Small warehouses and packing firms handle cartons all day in halls whose ceilings are too low for an ordinary tube lifter, and they change their packing places every few weeks. They need a mobile vacuum tube lifter cart: a hand-guided vacuum hoist on a base that is pushed to the job, or carried there by fork truck, and plugged in. One person grips a carton from above, lifts it, swings it round and sets it down, without stooping. A careless squeeze must not drop a carton, and neither may a power cut. People work beside the machine indoors, in cardboard dust. It is a middle-priced product.

| Target | Value |
|---|---|
| Payload | 40 kg |
| Closed carton tops | from 450 × 400 mm |
| Lowest carton top | 300 mm above the floor |
| Lift from there, at full height | at least 1.4 m |
| Rising speed | 0.8 m/s with 40 kg; no carton over 1 m/s |
| Lowering speed | at most 0.8 m/s |
| Sinking after a power cut | at most 0.2 m/s |
| Working radius; swing round the cart | 2.3 m; 260° |
| Overall height | at most 3.25 m; can be reset for a 2.6 m ceiling |
| Floor space of the base, stowed | 1.75 × 1.75 m |
| Mass | at most 600 kg |
| Fork truck | forks 120 mm wide |
| Hand force on any control | at most 50 N |
| Noise at 1 m | 75 dB(A) |
| Supply; drive power | 400 V three-phase, 16 A IEC 60309; 3.3 kW |
| Output | 60 a year |

## Design

**What the tube must pull**

The carton weighs 392 N. I estimate the head and hanging tube at 12.7 kg, or 125 N, so the tube must pull 517 N. A side-channel blower of 3.3 kW holds 50 kPa.

- A 100 mm bore gives 0.00785 m² × 50 kPa = 393 N, which fails.
- A 120 mm bore gives 565 N, a reserve of 9%.
- The next size up adds reserve, but widens jib, roller and head.

I take 120 mm. Full load needs 46 kPa. Rising at 0.8 m/s draws 0.0113 m² × 0.8 m/s = 33 m³/h. The blower gives 87 m³/h open and about 30 at 50 kPa, so on a straight line 33 at about 47. That leaves under 2 kPa for the ducts, and the check seat's ports alone take 1.5. The speed isn't shown: these ports must be widened, and the other losses worked out.

**Getting under the ceiling**

| Layout | At the brief's limits | Verdict |
|---|---|---|
| Tube hangs upright from the jib | Carton top 300 + head 250 + lift 1,400 + shrunk tube 1,140 = 3,090 mm, plus 80 for arm and spigot: 3,170. Under a 2.6 m ceiling only 0.83 m of lift is left | Just fits, but loses too much lift |
| Tube lies along the outer link and turns down over a roller | Overall height 2,923 mm; lowered to 2,523 it still lifts about 1.15 m | Chosen |

The bought tube is 2,900 long and shrinks by 1,600. With a carton top at 300 it runs 546 along the link, 177 round the roller and 2,142 down, 2,865 in all. It therefore reaches the carton, and lifts it by about 1.55 m.

The outer link is a hairpin of 33.7 × 4.5 stainless pipe. Its legs stand 136 apart inside, so the 130 mm tube lies between them. A single beam above the tube would add its own height. The roller pulls 517 N down at 760 mm from the block, and 517 N back at 158 mm below the legs. That makes 0.475 kN m, or 89 MPa in the two legs.

A mast of 100 × 4 slides in a column of 114.3 × 4.5. It rests on a pin in one of nine holes 80 apart, and is clamped by a collar. A fixed column would be simpler, but couldn't serve both ceilings.

**Air through the pivots**

A hose outside the jib would have to wrap round two joints that turn 293° and ±150°. Instead the air passes through hollow shafts between lip seals, and the welded inner link, 75 × 75 × 4.5 box tube, is the duct. The shoulder shaft's four 19 mm holes equal its 38 mm bore in area.

The shoulder carries 517 N × 2.57 m = 1.33 kN m, and an estimated 0.6 from the links' own weight: 1.9 kN m.

- **Bearings:** two 32014, 131 apart at their centres, take 14.5 kN each. Their static rating is over 100 kN.
- **Shaft:** 70 bored 38 has a nominal 62 MPa. The seat's corner raises this, and the bearing allows a radius of only 1.5 there, so the bar is quenched and tempered 42CrMo4. That leaves an estimated fatigue reserve of 1.6. A shaft of 65, at 80 MPa, would have only about 1.25.
- **Mast:** 68 MPa, and about 205 at a pin hole, in S355, which yields at 355. As the jib swings round, this reverses: the fatigue reserve has still to be worked out.

Column and mast bend enough to let the jib's end sink about 30 mm.

Neither pivot is driven. A disc spring presses each cap on an acetal ring. At the shoulder, 730 N × 0.2 × 63 mm gives 9.2 N m of drag, or 3.6 N at full reach. Screwed tight, the caps lock the jib for moving.

**Standing still with a long arm**

The base is a 20 mm steel plate, 1,200 square and 35 above the floor. Its 205 kg is the ballast. The castors stand in raised housings, with fork pockets on top.

On castors, the wheels may stand only 0.37 m from the middle on the cabinet's side. At full reach there, load, head and jib tip with an estimated 1.6 kN m, against 1.2 from the rest of the machine. Four levelling screws through the plate widen this to 0.49 m, where an estimated 1.5 kN m tips and 1.7 holds: too little reserve for a jerk. The cart therefore works on these screws, with all four outriggers swung out diagonally, as the load can swing to any side. Their jacks stand at 0.85 m, where load, head and jib tip with about 1.2 kN m and the plate alone holds with 1.7. A fixed plate as wide, and as thick as this one, would weigh about 430 kg and take the cart over its 600.

**Rise, sink, release**

The trigger at the head, or the lever on a long hinged handle for low cartons, pulls a poppet off its seat through a spring, against the vacuum. The heavier the load, the less it opens, which limits the sinking speed. Let go, it shuts and the carton rises. A bleed valve tames light cartons.

Release is a separate action. The lever stops at 22° on a steel bolt, and goes on to 35° only while the thumb presses that bolt. The release tab at the head has no catch yet. A spool then shuts the pads off and vents them. The two pads hold with 0.053 m² × 46 kPa = 2.4 kN.

A check disc in the upper spigot shuts when the blower stops. Air then enters through a 2.5 mm hole, about 1.2 l/s, so the carton sinks at about 0.1 m/s.

**Sixty a year: no moulds**

| Pieces | Material | Process, and what it asks |
|---|---|---|
| Base plate, housings, brackets | S235 | Laser and fold; threads cut afterwards |
| Column; mast | S235; S355 | Precision tube, sawn and drilled |
| Shoulder shaft; elbow shaft | 42CrMo4; C45 | Turned, with both seats in one chucking |
| Inner link and its housings | S235 | Coped and welded; housings bored on short stubs, before these are welded to the long tube |
| Elbow block, clamps, valve body | 6061-T6 | Milled or turned |
| Hairpin | Stainless 304 | Bent, then set on a gauge to 1 mm |
| Roller, guides, valve pistons | Acetal | Turned |
| Grip shell, trigger | PA12 | Powder printed; they carry none of the lifted load and hold no vacuum |
| Cabinet skins; floor | DC01, 1.5 mm; S235, 3 mm | Laser, fold, spot weld |

Blower, lift tube, pads, bearings, seals, castors, jacks, filter and switchgear are bought.

**Hoses, wires, assembly**

A stretch hose inside the column follows the mast. A spiral hose leads on to filter, blower and silencer. No wire runs on the jib: a Bowden cable links lever and valve. The motor starts through a contactor, which drops out at a stop or a lost supply, and stays out.

The order is base, column, mast, shoulder shaft, inner link, outer link, head, then the cabinet, with the blower lowered into it. The shoulder screws go in from below, where a key reaches them at any slew. The strainers in pads and cap are hooked out from below, and the doors come off once the lid is lifted. Foam lines the cabinet, and a fan in the lid cools it; how warm it gets has still to be tested.

**Check against the brief**

| Target | Verdict |
|---|---|
| 40 kg | Not shown: 565 N against an estimated 517 leaves 48 N for the roller's drag and the tube's stiffness. To be tested; if that is too little, the next tube size must come in |
| Carton tops | Met: the pads span 380 × 320. With the hinged edge guide against the carton they need 405 × 380, so its 450 side must point away from the guide |
| Lowest top, lift | Met, the first narrowly: the tube has 35 mm to spare, and about 20 with the pads' lips pressed flat; 1.55 m. If the bought tube comes shorter, the mast goes one hole lower, which still leaves about 1.47 m |
| Rising and lowering speeds | To be tested with the wider check ports; bleed valve and stem nut are set then. **Missed** by light cartons: with the bleed valve shut for 40 kg, 5 kg rises at about 1.4 m/s. A spring-loaded throttle in the upper spigot must choke any flow above 41 m³/h, which is 1 m/s. It takes some of the ducts' 2 kPa and makes light cartons sink faster, so 40 kg going up and 5 kg going down must be tested with it |
| Power cut | About 0.1 m/s with a tight carton and the controls released. A leak of 1 l/s, counted at the tube's pressure, makes that 0.2, so the leakage of real cartons must be measured. **Missed** if lever or trigger is held at sink |
| Radius, swing | Met: 2.57 m, 293° |
| Height | Met: 2.92 m, down to 2.28 m |
| Stowed base | Met: about 1.55 × 1.55 m |
| Mass | Estimated at 540 kg; to be weighed |
| Forks | Met: 125 mm between the nuts |
| Hand force | Lever estimated at 35 N; to be tested |
| Careless squeeze | Met at lever and trigger, which stop at sink. **Missed** at the head's release tab, which needs a catch too |
| No stooping | Met: over a 300 mm top, the raised handle's grip is about 0.98 m up |
| Cardboard dust | Strainers and a paper filter catch it; how soon they clog is to be tested |
| Noise | To be tested |
| Supply, power | Met: 3.3 kW motor; the fan adds 45 W |
| 60 a year | Met: no piece needs a mould of its own |
| Middle price | Not costed |

**Weak spots, and what must change**

- Nothing but the operator stops the cart from being used on its castors. Switches must keep the blower off until all four outriggers stand out diagonally, jacks on the floor. How they sense a jack's load, and how their wires follow the arms, has to be worked out.
- If the blower stops while lever or trigger is held at sink, the carton speeds up until it is let go. A valve before the poppet, joined to the blower's side of the check disc by a coiled hose that follows the head, must shut this air off once the vacuum there falls below the tube's; how fast it acts has to be tested.
- The shoulder seat's fatigue reserve of about 1.6 is an estimate, and its corner must never be turned sharp.
- A carton can't hover with hands off: it rises to the top.
- A lower mast setting costs as much lift as height.
- The large cabinet sheets need their edges brushed by hand.

The model below still lacks the throttle, the outrigger switches, the air valve, the tab's catch and the wider check ports. I hold back its release until all five are in.

design.py (build123d, millimetres) builds the pieces and their assembly, and ends with product, the parts list, where each made piece names the folder of its shop programs. Its other words: bodies: what moves as one, the first standing still; joins: how the copies of a body hold; joints: a tree, each at 0 in the pose drawn; stops: copies that meet at the end of a range; couples: gears, screws, belts and cables; followers: pushed along until they touch; rolls: how it runs on the floor; springs: their two ends; cables: drawn only; order: each copy with the way it comes from, and how far; show: about six seconds of the product at work; along: threaded on before the wire is fixed; slings: cloth or cord fast to two bodies; yearly: how many are made in a year; spec: the ratings, loads, sizes and flows of such a product; drives: what moves each axis; tools: tool points with their payload. Part 1 of 6:

FILE: design.py
"""Mobile vacuum tube lifter for cartons: 40 kg, 120 mm lift tube, two-link jib on a telescopic column."""

import math
from functools import cache

from build123d import *


# ---------------------------------------------------------------- base
BASE, BASE_T, BASE_R, BASE_Z = 1200, 20, 50, 35  # square plate, and its height over the floor
DECK = BASE_Z + BASE_T
CASTOR_X, CASTOR_Y, WELL_D = 410, 385, 190
CASTOR_H, CASTOR_D, CASTOR_W, CASTOR_TRAIL, CASTOR_T = 128, 100, 40, 38, 4
CASTOR_HOLES = (80, 60)
HOOD, HOOD_T, HOOD_R = 220, 6, 8  # castor housing
HOOD_H = CASTOR_H + HOOD_T - DECK
POCKET, POCKET_H, POCKET_T, POCKET_R, POCKET_HOLES = 190, 90, 4, 5, (130, 140)  # fork pocket; a fork of 120 passes between its nuts
POCKET_TOP = DECK + HOOD_H + POCKET_H
CORNER = 550  # outrigger pins from the middle
PIN_D, PIN_TAIL, PIN_STEP = 45, BASE_T + 10, 8  # the pin passes through the plate and is welded to both its faces
FRICTION_T, FRICTION_GAP = 2, 1.6  # rubber ring under the cap, which holds an outrigger where it is swung
OUTRIGGER_ANGLES = (191, 163, 222, 138)
SLEEVE_D, SLEEVE_H, SLEEVE_PLAY, PIN_CAP_T = 55, 109, 0.4, 8
ARM, ARM_W, ARM_H, ARM_T, ARM_R = 420, 40, 80, 3, 6
ARM_Z = DECK + PIN_STEP + SLEEVE_H - ARM_H / 2 - 4
BOSS_D, BOSS_H, BOSS_THREAD = 45, 88, 40
JACK_D, JACK_PITCH, JACK_FOOT_D, JACK_TOP = 16, 2, 58, 228
WHEEL_D, WHEEL_RIM, WHEEL_HUB_D, WHEEL_HUB_H, WHEEL_Z, WHEEL_RISE = 150, 16, 32, 28, 200, 38
LEVEL_AT, LEVEL_TOP, LEVEL_PAD_D = (550, -430), 148, 40  # levelling screws, one to each side in turn
PUSH_D, PUSH_WALL, PUSH_W, PUSH_Y, PUSH_KNEE, PUSH_LEAN, PUSH_RISE, PUSH_R = 28, 3, 470, 565, 690, 22, 100, 70
PUSH_SUNK = 16  # the push handle's legs are plugged into the plate
TRAY_X, TRAY_Y, TRAY_T = (-755, -130), (-535, 165), 5
TRAY_TONGUE, TRAY_EARTH_AT = (180, 480), (-340, 240)  # the tongue lies on the far pocket
BUFFER_D, BUFFER_H, BUFFER_STUD = 50, 30, 28

# ---------------------------------------------------------------- column
FLANGE_D, FLANGE_T, FLANGE_PCD, FLANGE_BOLTS = 600, 10, 510, 8
HAND_HOLE_D = 96  # under the column: the riser's elbow goes in through it
COLUMN_Z = DECK + FLANGE_T
COLUMN_D, COLUMN_WALL, COLUMN_TOP = 114.3, 4.5, 1886  # column and mast are cold-drawn precision tube, EN 10305-2
COLUMN_BORE = COLUMN_D - 2 * COLUMN_WALL
GUSSET_ANGLES = (45, 135, 225, 315)
GUSSET_W, GUSSET_H, GUSSET_T, GUSSET_LAND = 175, 270, 10, 22
GUSSET_HOLES = [(30, 195, 34), (26, 75, 24)]  # out, up, diameter
INLET_Z, INLET_ANGLE, INLET_HOLE_D = 115, 0, 48  # where the air enters the column
MAST_D, MAST_WALL, MAST_Z, MAST_TOP = 100, 4, 1290, 2603
MAST_BORE = MAST_D - 2 * MAST_WALL
SHOE_H, SHOE_SPIGOT, SHOE_FIT, SHOE_BORE, SHOE_SCREW_Z = 25, 40, MAST_BORE - 0.8, 66, 20  # guide shoe under the mast
GUIDE_FIT, STOP_RING_T, STOP_SCREW_ANGLES = COLUMN_BORE - 0.6, 3, (45, 225)  # a steel ring on the shoe meets two opposed screws
BUSH_H, BUSH_LIP = 50, 4
COLLAR_D, COLLAR_H, COLLAR_SOCKET, COLLAR_ANGLE, COLLAR_SLIT = 140, 50, 26, 20, 5
COLLAR_Z = COLUMN_TOP + BUSH_LIP - COLLAR_SOCKET
LUG_OUT, LUG_W, LUG_DROP, LUG_SCREW_X, LUG_SCREW_Z = 98, 40, 14, 83, (2, 38)
COLLAR_BORES = (MAST_D + 0.4, COLUMN_D + 0.4)  # each band springs open over a large tube, and closes 1.6 on a small one
BAND_SLIT, BAND_SAW_D, BAND_SAW_R, BAND_SAW_ANGLE = 3, 125, 116, 75  # the cut between the collar's two bands
COLLAR_NOSE, COLLAR_NOSE_W, COLLAR_LOCK_Z, COLLAR_PIN_Z = 83, 30, 10, 38
MAST_HOLE_D, MAST_HOLE_PITCH, MAST_HOLES = 13, 80, 9  # for the pin screw in the collar's nose
CROWN_D, CROWN_T, CROWN_HUB, CROWN_SPIGOT, CROWN_BORE = 186, 16, 48, 20, 80  # head of the mast
CROWN_TOP = MAST_TOP + CROWN_HUB + CROWN_T
CROWN_WINDOW_D, CROWN_WINDOW_Z, CROWN_WINDOW_ANGLE = 20, 28, -100
RISER_CLAMP_TURN = -47  # the screw of the riser's upper clamp then points at the window
STOP_R, STOP_ANGLES, STOP_D, STOP_H = 81, (-45, -10), 24, 35  # rubber caps on the heads of two M12 screws

# ---------------------------------------------------------------- parking shelf
SADDLE_X, SADDLE_W, SADDLE_T, SADDLE_BACK, SADDLE_SCREW_Y, SADDLE_Z = 70, 170, 20, 35, 65, (394, 690)
SHELF_T, SHELF_X, SHELF_L, SHELF_Z, SHELF_LIP = 3, (100, 355), 670, 380, 35
BACK_W, BACK_Z = 344, (345, 719)
FORK_Z, FORK_X, FORK_LIP, FORK_NOTCH_X, FORK_NOTCH_R = 725, 324, 30, 227, 95
GATE_Y, GATE_DROP, GATE_W, GATE_L = 150, 18, 25, 325
CATCH_STEM, CATCH_GROOVE, CATCH_LIP, CATCH_FLARE, CATCH_H = 14, 6.5, 24, 34, 12  # the spool that the gate drops behind
RUB_D, RUB_GAP, RUB_HOLE = 24, 1.8, 8.4  # rubber washers that hold gate and edge guide where they are set

# ---------------------------------------------------------------- jib
SHOULDER_ANGLE, ELBOW_ANGLE = 101.8, -77.3
LINK, LINK_W, LINK_WALL, LINK_R, LINK_Z = 1600, 75, 4.5, 8, 2752
ROOT_SEAM, END_SEAM = 170, 1350  # each housing is bored on its short stub, which is then butt-welded to the link and ground flush
BACKING_W, BACKING_WALL, BACKING_R, BACKING_L = 65, 3, 6, 100  # sleeves that back the seams, tacked to the upper wall, which is in tension
RIB_L, RIB_W, RIB_TIP, RIB_T, RIB_COLLAR, RIB_GAP = 480, 26, 10, 8, 12, 2  # the two ribs run on round the housing, and meet behind it
# Air-carrying pivots. shaft: bearing bore; seat: bearing outside; wide, cup: widths of bearing and outer ring; cage: bore and depth of the room behind the cup;
# corner: the inner ring's chamfer; seal: outside, width; thread: diameter, pitch; nut: outside, width; holes: diameter of the air holes; rows: their heights in the housing, and their angles.
# The shoulder's rows are staggered, and lie near the upper bearing, where the bending has fallen off. The elbow's lies on the neutral axis of the outer link's bending.
SHOULDER = dict(shaft=70, seat=110, wide=25, cup=19, cage=(99, 5.5), corner=1.5, seal=(95, 10), housing=132, high=160, thread=(65, 2), nut=(85, 14), holes=19,
                rows=((85, (0, 180)), (105, (90, 270))))  # 32014, KMK 13
ELBOW = dict(shaft=50, seat=80, wide=20, cup=15.5, cage=(73, 4), corner=1, seal=(72, 8), housing=90, high=102, thread=(45, 1.5), nut=(65, 13), holes=26,
             rows=((51, (90, 270)),))  # 32010, KMK 9
LEAD_IN, WAIST, RELIEF_W = 3, 2.5, 4  # the seals' lips pass clear of thread and air holes, and ride up cones onto their tracks
BRAKE_GAP, BRAKE_CAP_T, BRAKE_WALL, BRAKE_TAP, BRAKE_PIN_R, BRAKE_PIN_DEPTH, BRAKE_PIN_HOLE = 1, 6, 6, 22, 15, 10, 6.2  # drag brakes
BRAKE_SPRING = (20, 10.2, 0.8, 0.95)  # disc spring DIN 2093 B 20: outside, bore, thickness, and its height when pressed 0.4
SEAT_GRIP = 0.04  # the outer rings turn under the load: seats P7
AIR_D, PLUG_D, PLUG_PITCH, PLUG_L, PLUG_RING_T = 38, 24, 1.5, 14, 2  # air bore; screw plugs DIN 908 on rings DIN 7603
CORD, GROOVE_W, GROOVE_DEPTH, PIPE_RING, GRIP_RING, PAD_RING = 2, 2.5, 1.6, 44, 28, 24  # face O-rings, squeezed by a fifth, and their bores
SHOULDER_FLANGE_D, SHOULDER_FLANGE_T = 135, 12
SHOULDER_HUB_D, SHOULDER_HUB_R = 80, 4  # the lower bearing's abutment, and its fillet to the flange
SHOULDER_PCD, SHOULDER_SCREWS, SHOULDER_SPOT = 118, 8, (15, 8)  # M8 of grade 10.9 at 30 N m, sunk in the crown from below, where a key reaches them at any slew
SHOULDER_Z = CROWN_TOP + SHOULDER_FLANGE_T + 3  # lower rim of the housing
SHOULDER_PORT_D, SHOULDER_CHAMBER_D, ELBOW_PORT, ELBOW_PORT_R, ELBOW_CHAMBER_D = 50, 95, (48, 30), 7, 76
ELBOW_Z = LINK_Z + ELBOW["high"] / 2  # upper rim of the housing
ELBOW_FLANGE_D, ELBOW_FLANGE_T, ELBOW_PCD, ELBOW_PILOT_D = 92, 9, 74, 55
STRIKER_R, STRIKER_T, LUG_GAP = 95, 20, 2.5  # lug that meets the shoulder stops, and the room that lugs leave
ELBOW_STOP_R, ELBOW_STOP_ANGLE, ELBOW_STOP_D, ELBOW_STOP_H, ELBOW_LUG_R, ELBOW_LUG_T = 62, 15.5, 19, 11, 70, 12  # rubber caps on two M8 screws, and their lug
BLOCK_Z = ELBOW_Z + 3 + ELBOW_FLANGE_T
BLOCK_H, BLOCK_W, BLOCK_BACK, BLOCK_FRONT, WING_X, WING_Y, WING_SCREW_X, WING_SCREW_Y = 66, 96, -50, 85, 30, 122, (44, 71), 112
OUTER_Z = BLOCK_Z + BLOCK_H / 2  # axis of hairpin, air pipe and spigot
LEG_D, LEG_WALL, LEG_Y, LEG_TAIL, LEG_BEND_X = 33.7, 4.5, 85, -110, 943  # ground pipe, h9
LEG_BORE, SLIT, SPOT_D, SPOT_DEPTH = LEG_D + 0.1, 2, 15, 9  # clamps for the legs, and the counterbores for M8
LEG_LEAD_IN, LEG_CHAMFER = 1, 0.5  # they gather legs that stand up to 1 mm off their spacing, and spring them into line with about 12 N
PIPE_D, PIPE_WALL, PIPE_L, PAD_SQUARE, PAD_HOLES, PIPE_FLANGE_T = 42.4, 2, 205, 60, 46, 6
PIPE_X = BLOCK_FRONT + PIPE_FLANGE_T
SPIGOT_X = PIPE_X + PIPE_L + PIPE_FLANGE_T
SPIGOT_RIM_D, SPIGOT_RIM, SPIGOT_L, SPIGOT_BORE, SPIGOT_FLOOR = 128, 14, 83, 90, 20
# The blower draws 87 m3/h open and about 30 at 50 kPa. The check seat's six ports leave a leaking carton nearly all of that: with 40 kg they cost 1.5 kPa.
SEAT_D, SEAT_T, SEAT_PCD, SEAT_PORT_D, SEAT_PORT_PCD, SEAT_BLEED_D = 116, 3, 104, 7, 50, 2.5
CHECK_D, CHECK_T, CHECK_RIM, CHECK_HUB_D, CHECK_BORE, CHECK_STEM, CHECK_LIFT = 76, 5, (3, 1), 12, 8.2, 25, 5
STEM_HOLE, STEM_THREAD = 6.2, 11  # shoulder screws with M6
ROLLER_X, ROLLER_Z, ROLLER_D, ROLLER_W, ROLLER_BEND = 845, 2690, 165, 124, 122
ROLLER_DISH, ROLLER_HUB = (145, 90, 12), (60, 5)  # outer and inner diameter and depth; the ring round the hub and its step
CLIP_L, CLIP_D, CLIP_NECK, CLIP_DROP, CLIP_EAR, CLIP_SCREW_X, CLIP_SCREW_Z = 30, 48, 20, 74, 39, 8, 32
STRAP_T, STRAP_TOP, STRAP_SCREW_Z, AXLE_D = 5, 26, (35, 65), 17
STRAP_Y = LEG_Y + CLIP_NECK / 2
ROLLER_BEARING_Y = ROLLER_W / 2 - ROLLER_DISH[2] - 10

# ---------------------------------------------------------------- lift tube
TUBE_BORE, TUBE_END_D, TUBE_CREST_D, TUBE_PITCH, TUBE_CUFF, TUBE_WALL = 120, 124, 130, 28, 68, 2
TUBE_STRETCH = 2.5  # the cuffs are this much under their spigots
TUBE_SAG, TUBE_SAG_R = 7, 1000  # the level run dips by this angle to the roller
HEAD_X, STROKE = 1165, 1600
TUBE_FALL = [(997, 2500), (1003, 2220), (975, 1830), (925, 1480), (898, 1200), (924, 1030), (990, 905), (1100, 785)]  # the slack tube, out and up
SLEEVE_OD, TUBE_BANDS = 132, (18, 46)

# ---------------------------------------------------------------- suction head
HEAD_ANGLE, PAD_ANGLE = 55, 47
CARTON = (490, 580, 318)
PAD_L, PAD_W, PAD_LIP, PAD_T, PAD_Y = 320, 120, 14, 10, 130
PAD_TOP = CARTON[2] + PAD_LIP + PAD_T
BEAM_L, BEAM_H, GALLERY_D = 320, 32, 22.5
BEAM_TOP = PAD_TOP + BEAM_H
SPINDLE_D, SPINDLE_BORE, SPINDLE_FLANGE_D, SPINDLE_FLANGE_T, SPINDLE_PCD, SPINDLE_L = 25, 19, 56, 8, 44, 44
CLIP_GROOVE, RING_GROOVE = (23.9, 1.3), (21.6, 2.7)  # for circlip DIN 471 and O-ring
SWIVEL_SEAT, SWIVEL_RELIEF = (52, 20.6), (44, 24)  # for the double-row bearing 3205, which takes the handle's tilt
BEAM_INLET_D, BEAM_RING, PAD_PORT_D = 24, (30, 1.6), 20
VALVE_Z, VALVE_H, VALVE_W, VALVE_FRONT, VALVE_BACK, VALVE_GALLERY_Z = BEAM_TOP + 12, 58, 66, 54, -110, 43
VALVE_TOP = VALVE_Z + VALVE_H
CLEVIS_X, CLEVIS_W, CLEVIS_SLOT, CLEVIS_PIN_X, CLEVIS_PIN_Z, CLEVIS_H = -84, 36, 12.4, -97, 18, 29
RETAINER_T, RETAINER_SCREWS = 3, 52
GRIP_X, GRIP_FOOT_D, GRIP_FOOT_T = -42, 66, 10
GRIP_PCD, GRIP_SCREW_ANGLES, GRIP_SPOT, GRIP_PORT_D, GRIP_PORT_L = 52, (-140, -80, 80, 140), (10, 7), 24, 18
GRIP_ROWS = [(GRIP_FOOT_T + 0.5, -48, 46, 38), (36, -47, 44, 37), (64, -44, 40, 35), (88, -40, 41, 36), (110, -38, 44, 40)]  # height, centre, long, wide
CAP_Z, CAP_D, CAP_H, CAP_SPIGOT, CAP_FLOOR, PRINT_PLAY = 106, 128, 16, 74, 6, 0.6
TUBE_END_Z = VALVE_TOP + CAP_Z + CAP_H
TRIGGER_X, TRIGGER_DROP, TRIGGER_W, TRIGGER_PULL = 17, 14, 12, 28
CHEEK_T, CHEEK_R, CHEEK_PLAY, TRIGGER_HOLE = 5.6, 6.5, 0.4, 5.3
ROCKER_Y, ROCKER_T, ROCKER_TILT, ROCKER_HOLE, ROCKER_SLIT, ROCKER_SAW_D = 24, 10, 22, 5.1, 3, 32  # it lies beside the trigger, on the same bolt
CAM_ARM, CAM_R, NOSE_ARM, NOSE_D, NOSE_L, EYE_ARM, NIPPLE_D = 24, 4, 22, 5, 14, 18, 5  # arms to the spool, the piston's stem and the cable
ROCKER_PULL = 2 * ROCKER_TILT
POST_X, POST_D, POST_H = 26, 56, 28
POST_ROOM, POST_PCD, POST_SCREW_ANGLE, POST_EAR, POST_EAR_W = (40, 20), 48, 50, (-9, 37), 24  # the ear reaches out over the block's far side
ADJUSTER_AT, ADJUSTER_TILT, ADJUSTER_SPOT_D, ADJUSTER_TAP = (-6, 35, 25), (-10, -12, 0), 30, 15  # the adjuster points at the rocker's eye
ADJUSTER_THREAD, ADJUSTER_OUT, SHEATH_D, SHEATH_R = 20, 11, 4, 50  # the sheath comes up to it in one arc
HOVER_X, HOVER_D, HOVER_SET, HOVER_TRAVEL, HOVER_KNOB, HOVER_SPRING_L = -21, 16, 30, (-10, 6), (28, 9), 22  # throttle screw across the gallery
# Both valves lie in one metal body, the tube's lower spigot. Room air reaches them through a strainer in the cap, the pads' air through one in each pad.
# Rise and sink: trigger or lever pulls the load piston off its seat, through a spring and against the vacuum. The heavier the load, the less it opens, so
# that a tight carton sinks at 0.7 m/s at most. Let go, it is shut by vacuum and closing spring: no setting holds it open when the blower stops.
# The cable's adjuster only takes up slack, and is locked on test; a load is held at a height with the finger, and let go it rises to the top.
# Release: the lever stops at the end of sink, on a catch that the thumb must press; the trigger stops there for good, and the rocker has a tab of its own.
# Past the catch the spool shuts the pads off and vents them. The piston stays wide open: the tube keeps 6 kPa, and the head, which needs 11, stays down.
SEAT_Z, SKIRT_L, SKIRT_BORE, BODY_GROOVE = 147, 31, 114, (13, 18)  # the valves' heights count from the piston's seat
BODY_H = CAP_Z + CAP_H + CAP_SPIGOT - SEAT_Z
BODY_POCKETS, BODY_FLOOR, BODY_PCD, BODY_SCREW_ANGLE, PILLAR_D, PILLAR_SPOT = [(54, 7, -27), (24, 22, 36)], 5, 100, 105, 11, (8, 4.5)  # pockets: diameter and place
CHAMBER_Z, CHAMBER_W, CHAMBER_START = 18, 30, 12  # the pads' chamber runs from the core to the spool
CORE_D, CORE_BORE, CORE_ROOF_T, CORE_SCREW_Y, CORE_RING, CORE_RING_Z, CORE_GROOVE_D, CORE_LEAD_IN = 28, 20, 10, 6.5, 24.5, 9, 24.6, 0.7  # the grip's metal core
COVER_T, COVER_SPAN, COVER_W, COVER_SCREWS, COVER_SCREWS_X, COVER_PORT_D = 5, (-17, 62), 52, (42, 40), 31, 24  # along the chamber, from the core
SPOOL_X, SPOOL_BORE, SPOOL_AIR_D, SPOOL_NECK_D, SPOOL_HEAD_H, SPOOL_GAP, SPOOL_SPARE = -6, 14, 8, 18, 6, 0.1, 2
SPOOL_VENT_D, SPOOL_VENTS, SPOOL_VENT_LAP, SPOOL_PORT_LAP, SPOOL_INLET_Z = 4, 6, 14, 14.5, -26  # laps: its rise until the vents open and the port shuts; sink ends at 11.5
E_CLIP, E_GROOVE_W, E_CLIP_LAND = (12, 23, 1.3), 1.35, 2.5  # DIN 6799: groove, outside, thickness
CUP_D, CUP_BORE, CUP_TOP, CUP_ROOF_T = 26, 21, 131, 3  # the cap's cup for the spool's spring
PISTON_X, PISTON_Y, PISTON_SEAT_D, PISTON_GAP, PISTON_BORE, PISTON_L = 38.5, 10, 24, 0.15, 21, 26
PISTON_FLANGE, PISTON_BOSS, PISTON_HOLE = (27, 3), (13, 3), 4.6
PISTON_HOLES = [(4.5, 3, [22.5 + 90 * k for k in range(4)]), (7, 8.5, range(0, 360, 45))]  # rows of holes: diameter, height, angles
ROD_D, ROD_THIN_D, ROD_COLLAR, ROD_TOP, ROD_THREAD = 6, 4, (16, 3), 35, 15  # the piston's stem
STRAINER_D, STRAINER_BORE, STRAINER_T, STRAINER_GRIP, STRAINER_ROOM, STRAINER_AT = 40, 36, 3, 0.6, 6, (0, -35)
HANDLE_D, HANDLE_WALL, HANDLE_X, HANDLE_R = 26.9, 2.3, 25, 150
TONGUE_T, HANDLE_PIN_HOLE = 12, 8.2
HANDLE_RUNS, HANDLE_BENDS = (85, 130, 155), (29, 7)
HANDLE_DROOP = HANDLE_BENDS[0] - HANDLE_BENDS[1]
BAR_D, BAR_WALL, BAR_IN, BAR_OUT, BAR_PIN = 22, 2, 90, 510, 12
BAR_COLLAR_D, BAR_CLIP_AT, BAR_SLEEVE_AT, BAR_LEVER_AT, BAR_GRIP_L = 35, 75, 160, 325, 130
BAR_SLEEVE_L, BAR_SLEEVE_EYE, SHEATH_TURN = 58, 25, 45  # the sheath runs along the bar's upper far side, which it reaches from the lever in an S of 50 mm radius
LEVER_PIN, LEVER_SCREW, LEVER_CABLE_X, LEVER_PULL = (28, 0, 0), (6, 21, 0), 49, 35
BLADE_T, BLADE_EDGE = 8, ((46, 8), (53, 48))  # the edge that looks at the bar
LEVER_SINK = LEVER_PULL * TRIGGER_PULL / ROCKER_PULL  # so far the lever goes until its catch is pressed
BOLT_BORE, BOLT_D, BOLT_WAIST_D, BOLT_TRAVEL, BOLT_COLLAR, BOLT_HEAD = 16, 15.9, 6, 6, (18, 9), (24, 3)  # the catch's bolt
RELEASE_Z, RELEASE_L, RELEASE_W, RELEASE_RING_D, RELEASE_FRONT, RELEASE_SLOT = 12, 25, 28, 30, 43, (22, 9)  # its block stands between lever and grip; slot: floor and width
RELEASE_EAR, RELEASE_EAR_W, RELEASE_SCREW_X = 25, 16, 20
GRIP_BORE = BAR_D - 0.6  # rubber parts are stretched onto the bar
GUIDE_W, GUIDE_T, GUIDE_SCREW_X, GUIDE_FOOT, WASHER_T = 300, 6, (-70, -130), 60, 1.6  # clear edge guide; it folds up for low cartons
KNUCKLE_R, KNUCKLE_T, KNUCKLE_Y, KNUCKLE_FLAT, KNUCKLE_SCREW, KNUCKLE_TAP = 23, 14, 80, 24, 12, 14
BOW_L, BOW_H, BOW_Z = 120, 45, 95

# ---------------------------------------------------------------- blower cabinet
CAB_X, CAB_Y, CAB_W, CAB_L, CAB_H = -470, -180, 650, 680, 598
CAB_Z = POCKET_TOP + TRAY_T + BUFFER_H
SKIN, FLOOR_T, FOAM_T = 1.5, 3, 20
DOOR_PLAY = 1  # at each side and at the top: room for the laser's scatter and the powder on both edges
POST, SILL, JAMB, DOOR_TOP, LID_SKIRT, LID_GAP, LEDGE = 50, 53, 65, 572, 40, 1.5, 24
CAB_FEET = [(x, y) for x in (-250, 270) for y in (-305, 305)]
PULL_Y, PULL_Z, PULL_L, PULL_W = 222, 406, 122, 30
KEEPER_Y, KEEPER_Z, KEEPER_L, KEEPER_H, KEEPER_T, KEEPER_SCREWS, KEEPER_PITCH = 235, 42, 120, 32, 2, 4, 20
LID_SCREW_X, LID_SCREW_IN = 250, 14
BLOWER_X, BLOWER_Y, BLOWER_H, BLOWER_D, BLOWER_W = -75, 200, 206, 370, 160
BLOWER_FEET, BLOWER_FEET_Y, BLOWER_PORT_Y, MOTOR_D, MOTOR_END = (310, 140), -180, -350, 176, -400
BLOWER_Z = FLOOR_T + BUFFER_H + BLOWER_H
SUCTION, EXHAUST = (-85, -113), (290, 0)  # the blower's ports from its axis
PORTS = [(BLOWER_X + x, BLOWER_Z + z) for x, z in (SUCTION, EXHAUST)]
G_D, G_PITCH, G_L, G_BORE = 47.8, 2.309, 20, 40  # pipe thread G1 1/2, ISO 228
SOCKET_D, SOCKET_L, PORT_FLANGE_D, PORT_FLANGE_T, PORT_PCD, PORT_TAIL = 65, 43, 110, 8, 92, 85
DOUBLER_T, DOUBLER_Z = 3, (40, 310)  # carries the ports, with filter and silencer
LINK_HOSE_L, LINK_HOSE_SLIDE, LINK_HOSE_BANDS = 120, 48, (75, 159)  # the hoses wait on the wall ports while the blower goes in, then slide onto it
FITTING_D, FITTING_L, NIPPLE_GAP = 56, 50, 42
GAUGE_X, GAUGE_Z, GAUGE_D, GAUGE_CASE_D, GAUGE_PCD = 200, 450, 110, 82, 97
FAN_Y, FAN_D, FAN_PCD, FAN_H = 15, 212, 236, 60
BAIL_Y, BAIL_L, BAIL_H, BAIL_D = 135, 170, 40, 8
FILTER_D, FILTER_Z, FILTER_H, FILTER_DOME, FILTER_TOP, CROSS_ANGLE = 200, 48, 137, 52, 255, -25
SILENCER_D, SILENCER_Z, SILENCER_H, SILENCER_SEAM, SILENCER_SPOTS, SILENCER_SPOT_PITCH = 124, 38, 278, -38, 10, 25
HOSE_D, HOSE_BORE, HOSE_PITCH, TAIL_L, INLET_R = 50, 42, 20, 50, 125
HOSE_WAY = [(-385, -742, 708), (-235, -762, 625), (-120, -722, 495), (-62, -580, 298), (-8, -375, 152), (150, -232, 125), (258, -85, 178), (258, 0, 268), (196, 10, 314), (134, 2, 274)]
BOX_W, BOX_H, BOX_D, BOX_COVER, BOX_WALL, BOX_Z, BOX_SCREWS, BOX_FOOT = 220, 300, 125, 25, 3, 452, (170, 190), 5  # switch box
BOX_CABLE_AT, BOX_INLET_X, RAIL_Z, RAIL_L = (-68, -50), 40, 45, 190
CONTROLS = dict(isolator=(55, -70), emergency=(-50, -70), start=(-60, 118), stop=(0, 118), lamp=(60, 118))
DEVICES = dict(breaker=(55, 45, 90, 75, 3), contactor=(5, 45, 78, 70, 4), fuse=(-32, 18, 82, 66, 1), neutral=(-52, 12, 56, 48, 1), earth=(-68, 12, 56, 48, 1))  # place on the rail, wide, long, deep, poles
ISOLATOR_BLOCK, CONTACT_BLOCK = (48, 48, 52), (30, 42, 43)

UP, DOWN, EAST, WEST, NORTH, SOUTH = (0, 0, 1), (0, 0, -1), (1, 0, 0), (-1, 0, 0), (0, 1, 0), (0, -1, 0)
LOW = (Align.CENTER, Align.CENTER, Align.MIN)
HIGH = (Align.CENTER, Align.CENTER, Align.MAX)
CUT = Mode.SUBTRACT
PITCH = {4: 0.7, 5: 0.8, 6: 1, 8: 1.25, 10: 1.5, 12: 1.75, 16: 2}
CLEAR = {4: 4.5, 5: 5.5, 6: 6.6, 8: 9, 10: 11, 12: 13.5, 16: 18}
SINK = {5: 11.2, 8: 18}  # countersinks for ISO 10642
CLINCH_HOLE, STUD_D = 6.4, 6  # clinch nuts M5, earth studs
FINE = (10, 1)  # the cable adjuster's thread
EDGE_BREAK = 0.3  # on cut edges that a hand meets


# ---------------------------------------------------------------- sketches and features that many pieces use
def sin(angle):
    return math.sin(math.radians(angle))


def cos(angle):
    return math.cos(math.radians(angle))


def radial(radius, angle, z=0):
    return (radius * cos(angle), radius * sin(angle), z)


def ring_of(diameter, count, start=0, z=0):
    return [radial(diameter / 2, start + 360 * k / count, z) for k in range(count)]


def corners(long, wide, z=0, x=0, y=0):
    return [(x + i * long / 2, y + j * wide / 2, z) for i in (-1, 1) for j in (-1, 1)]


def lifted(points, z):
    return [(x, y, z) for x, y, *_ in points]


def facing(point, normal=UP):
    """A place whose z points along the normal."""
    across = EAST if abs(Vector(normal).normalized().Z) > 0.99 else Vector(UP).cross(Vector(normal))
    return Plane(origin=point, x_dir=across, z_dir=normal).location


def half_section(*points):
    """Half the section of a round piece, from (diameter, z) pairs."""
    with BuildSketch(Plane.XZ) as section:
        Polygon(*[(d / 2, z) for d, z in points], align=None)
    return section.sketch


def sleeve_section(outside, bore, z0, z1, edge=0):
    """The same for a plain sleeve, with its four edges broken."""
    if not edge:
        return half_section((bore, z0), (outside, z0), (outside, z1), (bore, z1))
    return half_section((bore, z0 + edge), (bore + 2 * edge, z0), (outside - 2 * edge, z0), (outside, z0 + edge),
                        (outside, z1 - edge), (outside - 2 * edge, z1), (bore + 2 * edge, z1), (bore, z1 - edge))


def flange(at, out, up, high, thick, radius):
    """Section of a bend and its leg; at lies on the sheet's outer face, where the bend begins."""
    with BuildSketch(Plane(origin=at, x_dir=out, z_dir=Vector(out).cross(Vector(up)))) as section:
        with Locations((0, radius + thick)):
            Circle(radius + thick)
            Circle(radius, mode=CUT)
        Rectangle(radius + thick, radius + thick, align=Align.MIN, mode=Mode.INTERSECT)
        with Locations((radius, radius + thick)):
            Rectangle(thick, high - radius - thick, align=Align.MIN)
    return section.sketch


def box_section(x, wide, high, wall, radius):
    with BuildSketch(Plane.YZ.offset(x)) as section:
        RectangleRounded(wide, high, radius)
        RectangleRounded(wide - 2 * wall, high - 2 * wall, radius - wall, mode=CUT)
    return section.sketch


def tube_section(start, heading, outside, bore=0):
    with BuildSketch(Plane(origin=start, z_dir=heading)) as section:
        Circle(outside / 2)
        if bore:
            Circle(bore / 2, mode=CUT)
    return section.sketch


def bent_path(start, heading, moves):
    """Centre line of a bent tube: each move is a straight length, or (angle, radius, the side that it bends to)."""
    at, way, edges = Vector(start), Vector(heading), []
    for move in moves:
        if isinstance(move, tuple):
            angle, radius, side = move
            side = (Vector(side) - way * way.dot(Vector(side))).normalized()
            middle, end = (at + way * radius * sin(a) + side * radius * (1 - cos(a)) for a in (angle / 2, angle))
            edges.append(Edge.make_three_point_arc(at, middle, end))
            at, way = end, way * cos(angle) + side * sin(angle)
        else:
            edges.append(Edge.make_line(at, at + way * move))
            at += way * move
    return Wire(edges)


def drill(d, depth, points, normal=UP):
    """Holes from points on a face whose outward normal is given."""
    with Locations(*[facing(p, normal) for p in points]):
        Cylinder(d / 2, depth, align=HIGH, mode=CUT)


def tap(d, depth, points, normal=UP):
    """Blind tapped holes, with the tap drill's run-out."""
    drill(d, depth, points, normal)
    drill(round(d - PITCH[d] + 0.01, 1), depth + 3 * PITCH[d], points, normal)


def countersink(d, depth, points, normal=UP):
    drill(CLEAR[d], depth, points, normal)
    with Locations(*[facing(p, normal) for p in points]):
        Cone(CLEAR[d] / 2, SINK[d] / 2, (SINK[d] - CLEAR[d]) / 2, align=HIGH, mode=CUT)


def cross_holes(outside, depth, rows):
    """Rows of radial holes: diameter, height, angles."""
    for d, z, angles in rows:
        for angle in angles:
            drill(d, depth, [radial(outside / 2, angle, z)], radial(1, angle))


def ring_groove(bore, points, normal=UP):
    """Face grooves for an O-ring of that bore."""
    for point in points:
        extrude(tube_section(point, normal, bore + CORD + GROOVE_W, bore + CORD - GROOVE_W), -GROOVE_DEPTH, mode=CUT)


def boss(d, high, points, normal=UP):
    with Locations(*[facing(p, normal) for p in points]):
        Cylinder(d / 2, high, align=LOW)


def hexagon(across, z):
    with BuildSketch(Plane.XY.offset(z)) as section:
        RegularPolygon(across / 2, 6, major_radius=False)
    return section.sketch


# ================================================================ base
CASTORS_AT = corners(2 * CASTOR_X, 2 * CASTOR_Y)
PINS_AT = [(CORNER, -CORNER, 0), (CORNER, CORNER, 0), (-CORNER, CORNER, 0), (-CORNER, -CORNER, 0)]
LEVELS_AT = [tuple(Vector(*LEVEL_AT, 0).rotate(Axis.Z, 90 * k)) for k in range(4)]
COLUMN_BOLTS_AT = ring_of(FLANGE_PCD, FLANGE_BOLTS, 180 / FLANGE_BOLTS)


def make_base_plate():
    with BuildPart() as plate:
        with BuildSketch():
            RectangleRounded(BASE, BASE, BASE_R)
            Circle(HAND_HOLE_D / 2, mode=CUT)
            with Locations(*CASTORS_AT):
                Circle(WELL_D / 2, mode=CUT)
            with Locations(*PINS_AT):
                Circle(PIN_D / 2 + 0.25, mode=CUT)
            with Locations((-PUSH_W / 2, PUSH_Y), (PUSH_W / 2, PUSH_Y)):
                Circle(PUSH_D / 2 + 0.15, mode=CUT)
        extrude(amount=-BASE_T)
        drill(16, BASE_T, COLUMN_BOLTS_AT + LEVELS_AT)
    return plate.part


@cache
def make_castor_housing():
    flat = HOOD - 2 * (HOOD_T + HOOD_R)
    with BuildPart() as hood:
        Box(flat, HOOD, HOOD_T, align=HIGH)
        for side in (-1, 1):
            extrude(flange((side * flat / 2, 0, 0), (side, 0, 0), DOWN, HOOD_H, HOOD_T, HOOD_R), HOOD / 2, both=True)
        drill(CLEAR[8], HOOD_T, corners(*CASTOR_HOLES))
    return hood.part


@cache
def make_fork_pocket():
    flat = POCKET - 2 * (POCKET_T + POCKET_R)
    with BuildPart() as pocket:
        Box(POCKET - 8, flat, POCKET_T, align=HIGH)
        for side in (-1, 1):
            extrude(flange((0, side * flat / 2, 0), (0, side, 0), DOWN, POCKET_H, POCKET_T, POCKET_R), POCKET / 2 - 4, both=True)
        drill(CLEAR[8], POCKET_T, corners(*POCKET_HOLES))
    return pocket.part


PIN_TOP = PIN_STEP + SLEEVE_H + FRICTION_GAP


@cache
def make_outrigger_pin():
    with BuildPart() as pin:
        revolve(half_section((0, -PIN_TAIL), (PIN_D - 2, -PIN_TAIL), (PIN_D, 1 - PIN_TAIL), (PIN_D, 0), (SLEEVE_D, 0), (SLEEVE_D, PIN_STEP),
                             (PIN_D, PIN_STEP), (PIN_D, PIN_TOP - 1), (PIN_D - 2, PIN_TOP), (0, PIN_TOP)), Axis.Z)
        tap(8, 16, [(0, 0, PIN_TOP)])
    return pin.part


@cache
def make_outrigger_sleeve():
    with BuildPart() as sleeve:
        revolve(sleeve_section(SLEEVE_D, PIN_D + SLEEVE_PLAY, 0, SLEEVE_H, 1), Axis.Z)
    return sleeve.part


@cache
def make_outrigger_arm():
    with BuildPart() as arm:
        extrude(box_section(0, ARM_W, ARM_H, ARM_T, ARM_R), ARM)
        drill(SLEEVE_D, ARM_H, [(0, 0, ARM_H / 2)])
        drill(BOSS_D, ARM_H, [(ARM, 0, ARM_H / 2)])
    return arm.part


@cache
def make_jack_boss():
    with BuildPart() as nut:
        revolve(sleeve_section(BOSS_D, JACK_D, 0, BOSS_H), Axis.Z)
        chamfer(nut.edges().filter_by(GeomType.CIRCLE).group_by(SortBy.RADIUS)[-1], 1)
        drill(JACK_D + 2, BOSS_H - BOSS_THREAD, [(0, 0, BOSS_H)])
    return nut.part


@cache
def make_pin_cap():
    with BuildPart() as cap:
        Cylinder(SLEEVE_D / 2, PIN_CAP_T, align=LOW)
        chamfer(cap.edges().sort_by(Axis.Z)[-1], 1.5)
        countersink(8, PIN_CAP_T, [(0, 0, PIN_CAP_T)])
    return cap.part


@cache
def make_friction_ring():
    with BuildPart() as ring:
        Cylinder(SLEEVE_D / 2, FRICTION_T, align=HIGH)
        Hole((PIN_D + SLEEVE_PLAY) / 2)
    return ring.part


PUSH_MOVES = [PUSH_SUNK + PUSH_KNEE, (PUSH_LEAN, PUSH_R, NORTH), PUSH_RISE, (90, PUSH_R, EAST), PUSH_W - 2 * PUSH_R,
              (90, PUSH_R, (0, -sin(PUSH_LEAN), -cos(PUSH_LEAN))), PUSH_RISE, (PUSH_LEAN, PUSH_R, DOWN), PUSH_KNEE + PUSH_SUNK]
PUSH_START = (-PUSH_W / 2, 0, -PUSH_SUNK)


def make_push_handle():
    with BuildPart() as handle:
        sweep(tube_section(PUSH_START, UP, PUSH_D, PUSH_D - 2 * PUSH_WALL), bent_path(PUSH_START, UP, PUSH_MOVES))
    return handle.part


TRAY_SCREWS_AT = [p for y in (-CASTOR_Y, CASTOR_Y) for p in corners(*POCKET_HOLES, 0, -CASTOR_X, y)]
CAB_FEET_AT = [(CAB_X + x, CAB_Y + y, 0) for x, y in CAB_FEET]


def make_cabinet_tray():
    with BuildPart() as tray:
        with BuildSketch() as outline:
            with Locations((sum(TRAY_X) / 2, sum(TRAY_Y) / 2)):
                Rectangle(TRAY_X[1] - TRAY_X[0], TRAY_Y[1] - TRAY_Y[0])
            with Locations((-CASTOR_X, 0)):
                Rectangle(*TRAY_TONGUE, align=(Align.CENTER, Align.MIN))
            fillet(outline.vertices(), 10)
        extrude(amount=-TRAY_T)
        drill(CLEAR[8], TRAY_T, TRAY_SCREWS_AT)
        drill(CLEAR[10], TRAY_T, CAB_FEET_AT)
        drill(STUD_D, TRAY_T, lifted([TRAY_EARTH_AT], 0))
    return tray.part


# ================================================================ column
def make_column_flange():
    with BuildPart() as plate:
        Cylinder(FLANGE_D / 2, FLANGE_T, align=HIGH)
        drill(CLEAR[16], FLANGE_T, COLUMN_BOLTS_AT)
        drill(HAND_HOLE_D, FLANGE_T, [(0, 0, 0)])
    return plate.part


@cache
def make_gusset():
    with BuildPart() as gusset:
        with BuildSketch():
            Polygon((GUSSET_LAND, 0), (GUSSET_W, 0), (GUSSET_W, GUSSET_LAND), (GUSSET_LAND, GUSSET_H), (0, GUSSET_H), (0, GUSSET_LAND), align=None)
            for out, up, d in GUSSET_HOLES:
                with Locations((out, up)):
                    Circle(d / 2, mode=CUT)
        extrude(amount=GUSSET_T / 2, both=True)
    return gusset.part


STOP_SCREW_Z = MAST_Z + 4
NOSE_ANGLE = COLLAR_ANGLE + 180
LOCK_HOLE_AT = radial(COLUMN_D / 2, NOSE_ANGLE, COLLAR_Z + COLLAR_LOCK_Z - COLUMN_Z)


def make_lower_column():
    with BuildPart() as column:
        revolve(sleeve_section(COLUMN_D, COLUMN_BORE, 0, COLUMN_TOP - COLUMN_Z), Axis.Z)
        drill(INLET_HOLE_D, 20, [radial(COLUMN_D / 2, INLET_ANGLE, INLET_Z - COLUMN_Z)], radial(1, INLET_ANGLE))
        for angle in STOP_SCREW_ANGLES:
            drill(8, 10, [radial(COLUMN_D / 2, angle, STOP_SCREW_Z - COLUMN_Z)], radial(1, angle))
        drill(8, 10, [LOCK_HOLE_AT], radial(1, NOSE_ANGLE))
    return column.part


def make_guide_bush():
    bore, fit = MAST_D + 0.6, GUIDE_FIT
    with BuildPart() as bush:
        revolve(half_section((bore, -BUSH_H), (fit - 1, -BUSH_H), (fit, 1 - BUSH_H), (fit, 0), (COLUMN_D - 0.3, 0), (COLUMN_D - 0.3, BUSH_LIP),
                             (bore + 2, BUSH_LIP), (bore, BUSH_LIP - 1)), Axis.Z)
    return bush.part


def collar_plan():
    with BuildSketch() as plan:
        Circle(COLLAR_D / 2)
        with Locations((LUG_OUT / 2, 0)):
            RectangleRounded(LUG_OUT, LUG_W, 4)
        with Locations((-COLLAR_NOSE / 2, 0)):
            RectangleRounded(COLLAR_NOSE, COLLAR_NOSE_W, 2)
        fillet([v for v in plan.vertices() if abs(math.hypot(v.X, v.Y) - COLLAR_D / 2) < 0.01 and abs(v.Y) > 1], 10.5)
    return plan.sketch


def lug_plan():
    with BuildSketch() as plan:
        with Locations(((LUG_OUT + COLLAR_D / 2) / 2, 0)):
            RectangleRounded(LUG_OUT - COLLAR_D / 2, LUG_W, 4)
    return plan.sketch


LUG_SCREWS_AT = [(LUG_SCREW_X, -LUG_W / 2, z) for z in LUG_SCREW_Z]


def make_collar():
    """Two slit bands that close each by itself, on mast and column. Its nose is screwed to the column, and carries the pin that the mast rests on."""
    with BuildPart() as collar:
        extrude(collar_plan(), COLLAR_H)
        extrude(lug_plan(), -LUG_DROP)
        drill(COLLAR_BORES[0], COLLAR_H, [(0, 0, COLLAR_H)])
        drill(COLLAR_BORES[1], COLLAR_SOCKET, [(0, 0, 0)], DOWN)
        with Locations((LUG_OUT, 0, 0)):
            Box(2 * LUG_OUT, COLLAR_SLIT, 4 * COLLAR_H, mode=CUT)
        with BuildSketch(Plane.XY.offset(COLLAR_SOCKET)):
            SlotArc(Edge.make_circle(BAND_SAW_R, start_angle=-BAND_SAW_ANGLE, end_angle=BAND_SAW_ANGLE), BAND_SAW_D)
        extrude(amount=-BAND_SLIT, mode=CUT)
        drill(10, LUG_W, LUG_SCREWS_AT, SOUTH)
        drill(CLEAR[10], LUG_W / 2, LUG_SCREWS_AT, SOUTH)
        drill(CLEAR[8], COLLAR_NOSE - COLUMN_D / 2 + 2, [(-COLLAR_NOSE, 0, COLLAR_LOCK_Z)], WEST)
        drill(12, COLLAR_NOSE - MAST_D / 2 + 2, [(-COLLAR_NOSE, 0, COLLAR_PIN_Z)], WEST)
    return collar.part


MAST_HOLES_AT = [radial(MAST_D / 2, NOSE_ANGLE, COLLAR_Z + COLLAR_PIN_Z - (MAST_HOLE_D - 12) / 2 - MAST_Z + k * MAST_HOLE_PITCH) for k in range(MAST_HOLES)]


def make_mast():
    with BuildPart() as mast:
        revolve(sleeve_section(MAST_D, MAST_BORE, 0, MAST_TOP - MAST_Z), Axis.Z)
        for side in (-1, 1):
            countersink(5, 2 * MAST_WALL, [(0, side * MAST_D / 2, SHOE_SCREW_Z)], (0, side, 0))
        drill(MAST_HOLE_D, 2 * MAST_WALL, MAST_HOLES_AT, radial(1, NOSE_ANGLE))
    return mast.part


def make_mast_stop_ring():
    with BuildPart() as ring:
        Cylinder(GUIDE_FIT / 2, STOP_RING_T, align=HIGH)
        Hole(MAST_BORE / 2 - 0.2)
    return ring.part


def make_mast_shoe():
    spigot, rim = SHOE_FIT, GUIDE_FIT
    with BuildPart() as shoe:
        revolve(half_section((SHOE_BORE, 3 - SHOE_H), (SHOE_BORE + 6, -SHOE_H), (rim - 4, -SHOE_H), (rim, 2 - SHOE_H), (rim, -STOP_RING_T), (spigot, -STOP_RING_T),
                             (spigot, SHOE_SPIGOT - 1), (spigot - 2, SHOE_SPIGOT), (SHOE_BORE, SHOE_SPIGOT)), Axis.Z)
        for side in (-1, 1):
            drill(5, 15, [(0, side * spigot / 2, SHOE_SCREW_Z)], (0, side, 0))
    return shoe.part


SHOULDER_SCREWS_AT = ring_of(SHOULDER_PCD, SHOULDER_SCREWS, STOP_ANGLES[0] - 5)
CROWN_WINDOW_AT = radial(MAST_D / 2, CROWN_WINDOW_ANGLE, CROWN_WINDOW_Z - CROWN_T - CROWN_HUB)


def make_mast_crown():
    spigot, neck = SHOE_FIT, -CROWN_T - CROWN_HUB
    with BuildPart() as crown:
        revolve(half_section((CROWN_BORE, neck - CROWN_SPIGOT), (spigot - 2, neck - CROWN_SPIGOT), (spigot, neck - CROWN_SPIGOT + 1), (spigot, neck), (MAST_D, neck),
                             (MAST_D, -CROWN_T), (CROWN_D - 2, -CROWN_T), (CROWN_D, 1 - CROWN_T), (CROWN_D, -1), (CROWN_D - 2, 0), (CROWN_BORE + 2, 0), (CROWN_BORE, -1)), Axis.Z)
        drill(CLEAR[8], CROWN_T, SHOULDER_SCREWS_AT)
        drill(*SHOULDER_SPOT, lifted(SHOULDER_SCREWS_AT, -CROWN_T), DOWN)
        drill(CLEAR[12], CROWN_T, [radial(STOP_R, a) for a in STOP_ANGLES])
        drill(CROWN_WINDOW_D, 16, [CROWN_WINDOW_AT], radial(1, CROWN_WINDOW_ANGLE))  # a screwdriver reaches the riser's clamp through it
    return crown.part


# ================================================================ parking shelf
def make_saddle():
    with BuildPart() as saddle:
        with BuildSketch():
            with Locations(((SADDLE_X + SADDLE_BACK) / 2, 0)):
                RectangleRounded(SADDLE_X - SADDLE_BACK, SADDLE_W, 4)
            Circle(COLUMN_D / 2, mode=CUT)
        extrude(amount=SADDLE_T / 2, both=True)
        tap(8, 20, [(SADDLE_X, y, 0) for y in (-SADDLE_SCREW_Y, SADDLE_SCREW_Y)], EAST)
    return saddle.part


BACK_SCREWS_AT = [(SADDLE_X + SHELF_T, y, z) for z in SADDLE_Z for y in (-SADDLE_SCREW_Y, SADDLE_SCREW_Y)]


def make_shelf_back():
    flat, high, middle = BACK_W - 4 * SHELF_T, BACK_Z[1] - BACK_Z[0], sum(BACK_Z) / 2
    with BuildPart() as back:
        with Locations((SADDLE_X + SHELF_T / 2, 0, middle)):
            Box(SHELF_T, flat, high)
        for side in (-1, 1):
            extrude(flange((SADDLE_X, side * flat / 2, middle), (0, side, 0), EAST, SHELF_X[0] - SADDLE_X, SHELF_T, SHELF_T), high / 2, both=True)
        drill(CLEAR[8], SHELF_T, BACK_SCREWS_AT, EAST)
    return back.part


SHELF_W = SHELF_X[1] - SHELF_X[0]


def make_shelf():
    flat = SHELF_W - 4 * SHELF_T
    with BuildPart() as shelf:
        Box(flat, SHELF_L, SHELF_T, align=HIGH)
        for side in (-1, 1):
            extrude(flange((side * flat / 2, 0, 0), (side, 0, 0), DOWN, SHELF_LIP, SHELF_T, SHELF_T), SHELF_L / 2, both=True)
    return shelf.part


def make_shelf_rib():
    with BuildPart() as rib:
        with BuildSketch() as outline:
            Rectangle(SHELF_W - 2 * SHELF_T, SHELF_LIP - SHELF_T, align=(Align.CENTER, Align.MAX))
            chamfer(outline.vertices().group_by(Axis.Y)[-1], 5)
        extrude(amount=SHELF_T / 2, both=True)
    return rib.part

def make_tube_fork():
    edge, front = BACK_W / 2 - SHELF_T, FORK_X - 2 * SHELF_T
    with BuildPart() as fork:
        with BuildSketch():
            with Locations(((SADDLE_X + front) / 2, 0)):
                Rectangle(front - SADDLE_X, 2 * edge)
            with Locations((FORK_NOTCH_X + FORK_X / 2, 0)):
                SlotCenterToCenter(FORK_X, 2 * FORK_NOTCH_R, mode=CUT)
        extrude(amount=-SHELF_T)
        for side in (-1, 1):
            extrude(flange(((SADDLE_X + front) / 2, side * edge, 0), (0, side, 0), DOWN, FORK_LIP, SHELF_T, SHELF_T), (front - SADDLE_X) / 2, both=True)
            extrude(flange((front, side * (edge + FORK_NOTCH_R) / 2, 0), EAST, DOWN, FORK_LIP, SHELF_T, SHELF_T), (edge - FORK_NOTCH_R) / 2, both=True)
        drill(RUB_HOLE, SHELF_T, [(FORK_X, y, -GATE_DROP) for y in (-GATE_Y, GATE_Y)], EAST)
    return fork.part


def make_gate_bar():
    with BuildPart() as bar:
        with BuildSketch():
            with Locations((0, GATE_W / 2 - GATE_L / 2)):
                RectangleRounded(GATE_W, GATE_L, 5)
            Circle(RUB_HOLE / 2, mode=CUT)
        extrude(amount=SHELF_T)
    return bar.part


def make_gate_catch():
    with BuildPart() as catch:
        revolve(half_section((RUB_HOLE, 0), (CATCH_STEM, 0), (CATCH_STEM, CATCH_GROOVE), (CATCH_LIP, CATCH_GROOVE), (CATCH_FLARE, CATCH_H - 1), (CATCH_FLARE, CATCH_H), (RUB_HOLE, CATCH_H)), Axis.Z)
    return catch.part


@cache
def make_friction_washer():
    with BuildPart() as washer:
        Cylinder(RUB_D / 2, FRICTION_T, align=LOW)
        Hole(RUB_HOLE / 2)
    return washer.part


# ================================================================ pivots and inner link
def air_rows(pivot):
    return [(pivot["holes"], z, angles) for z, angles in pivot["rows"]]


def air_end(pivot):
    return pivot["rows"][-1][0] + pivot["holes"] / 2 + 1


def shaft_waist(pivot):
    """Outline of the sunk band that holds a pivot shaft's air holes."""
    seat, waist, start, end = pivot["shaft"] - 0.02, pivot["shaft"] - WAIST, pivot["rows"][0][0] - pivot["holes"] / 2 - 1, air_end(pivot)
    return [(seat, start - LEAD_IN), (waist, start), (waist, end), (seat, end + LEAD_IN)]


def seat_end(pivot, rim):
    return pivot["high"] - rim - 1


def shaft_end(pivot, rim):
    return pivot["high"] - rim + pivot["nut"][1] + 1


def pivot_shaft_top(pivot, rim):
    """Outline of a pivot shaft from its first bearing, which lies rim inside the housing's end at z = 0, round to the end of its air bore."""
    seat, (thread, pitch), top, end = pivot["shaft"] - 0.02, pivot["thread"], seat_end(pivot, rim), shaft_end(pivot, rim)
    return [(seat, rim), *shaft_waist(pivot), (seat, top - LEAD_IN), (pivot["shaft"] - LEAD_IN, top), (thread - 1.5 * pitch, top), (thread - 1.5 * pitch, top + RELIEF_W),
            (thread, top + RELIEF_W), (thread, end - 1.5), (thread - 3, end), (0, end), (0, air_end(pivot)), (AIR_D, air_end(pivot))]


BRAKE_PINS_AT = ring_of(2 * BRAKE_PIN_R, 2)


def brake_holes(end):
    tap(10, BRAKE_TAP, [(0, 0, end)])
    drill(6, BRAKE_PIN_DEPTH + 2, lifted(BRAKE_PINS_AT, end))


SHOULDER_RIM, ELBOW_RIM = 2, 1  # the bearings lie this far inside their housings
SHOULDER_PORT_Z = LINK_Z - SHOULDER_Z
SHOULDER_SEAT_Z = CROWN_TOP - SHOULDER_Z
STUB_L = 52


def make_shoulder_shaft():
    foot, pilot = SHOULDER_SEAT_Z, CROWN_BORE - 0.1
    stub = foot - 4 - STUB_L
    with BuildPart() as shaft:
        revolve(half_section((AIR_D, stub), (HOSE_BORE - 1, stub), (HOSE_BORE, stub + 3), (HOSE_BORE, foot - 4), (pilot - 1, foot - 4), (pilot, foot - 3.5), (pilot, foot),
                             (SHOULDER_FLANGE_D, foot), (SHOULDER_FLANGE_D, foot + SHOULDER_FLANGE_T - 1), (SHOULDER_FLANGE_D - 2, foot + SHOULDER_FLANGE_T),
                             (SHOULDER_HUB_D, foot + SHOULDER_FLANGE_T), (SHOULDER_HUB_D, SHOULDER_RIM), *pivot_shaft_top(SHOULDER, SHOULDER_RIM)), Axis.Z)
        # The bending turns round the shaft at every slew: both inside corners are rounded, the seat's as far as the bearing 32014 allows.
        for z, radius in ((foot + SHOULDER_FLANGE_T, SHOULDER_HUB_R), (SHOULDER_RIM, SHOULDER["corner"])):
            fillet(shaft.edges().filter_by(GeomType.CIRCLE).filter_by_position(Axis.Z, z - 0.1, z + 0.1).sort_by(SortBy.RADIUS)[0], radius)
        brake_holes(shaft_end(SHOULDER, SHOULDER_RIM))
        drill(8, SHOULDER_FLANGE_T, lifted(SHOULDER_SCREWS_AT, foot), DOWN)
        cross_holes(SHOULDER["shaft"], 22, air_rows(SHOULDER))
    return shaft.part


ELBOW_SEAT_Z, ELBOW_PORT_Z = ELBOW_Z - BLOCK_Z, ELBOW_Z - LINK_Z


def make_elbow_shaft():  # it hangs from the block
    foot, pilot = ELBOW_SEAT_Z, ELBOW_PILOT_D - 0.1
    with BuildPart() as shaft:
        revolve(half_section((AIR_D, foot - 8), (pilot - 2, foot - 8), (pilot, foot - 7), (pilot, foot), (ELBOW_FLANGE_D, foot), (ELBOW_FLANGE_D, foot + ELBOW_FLANGE_T - 1),
                             (ELBOW_FLANGE_D - 2, foot + ELBOW_FLANGE_T), (59, foot + ELBOW_FLANGE_T), (59, ELBOW_RIM), *pivot_shaft_top(ELBOW, ELBOW_RIM)), Axis.Z)
        brake_holes(shaft_end(ELBOW, ELBOW_RIM))
        drill(8, ELBOW_FLANGE_T, ring_of(ELBOW_PCD, 4, 45, foot), DOWN)
        cross_holes(ELBOW["shaft"], 16, air_rows(ELBOW))
    return shaft.part


def seal_floor(pivot, rim):
    return rim + pivot["wide"] + pivot["cage"][1] + pivot["seal"][1]
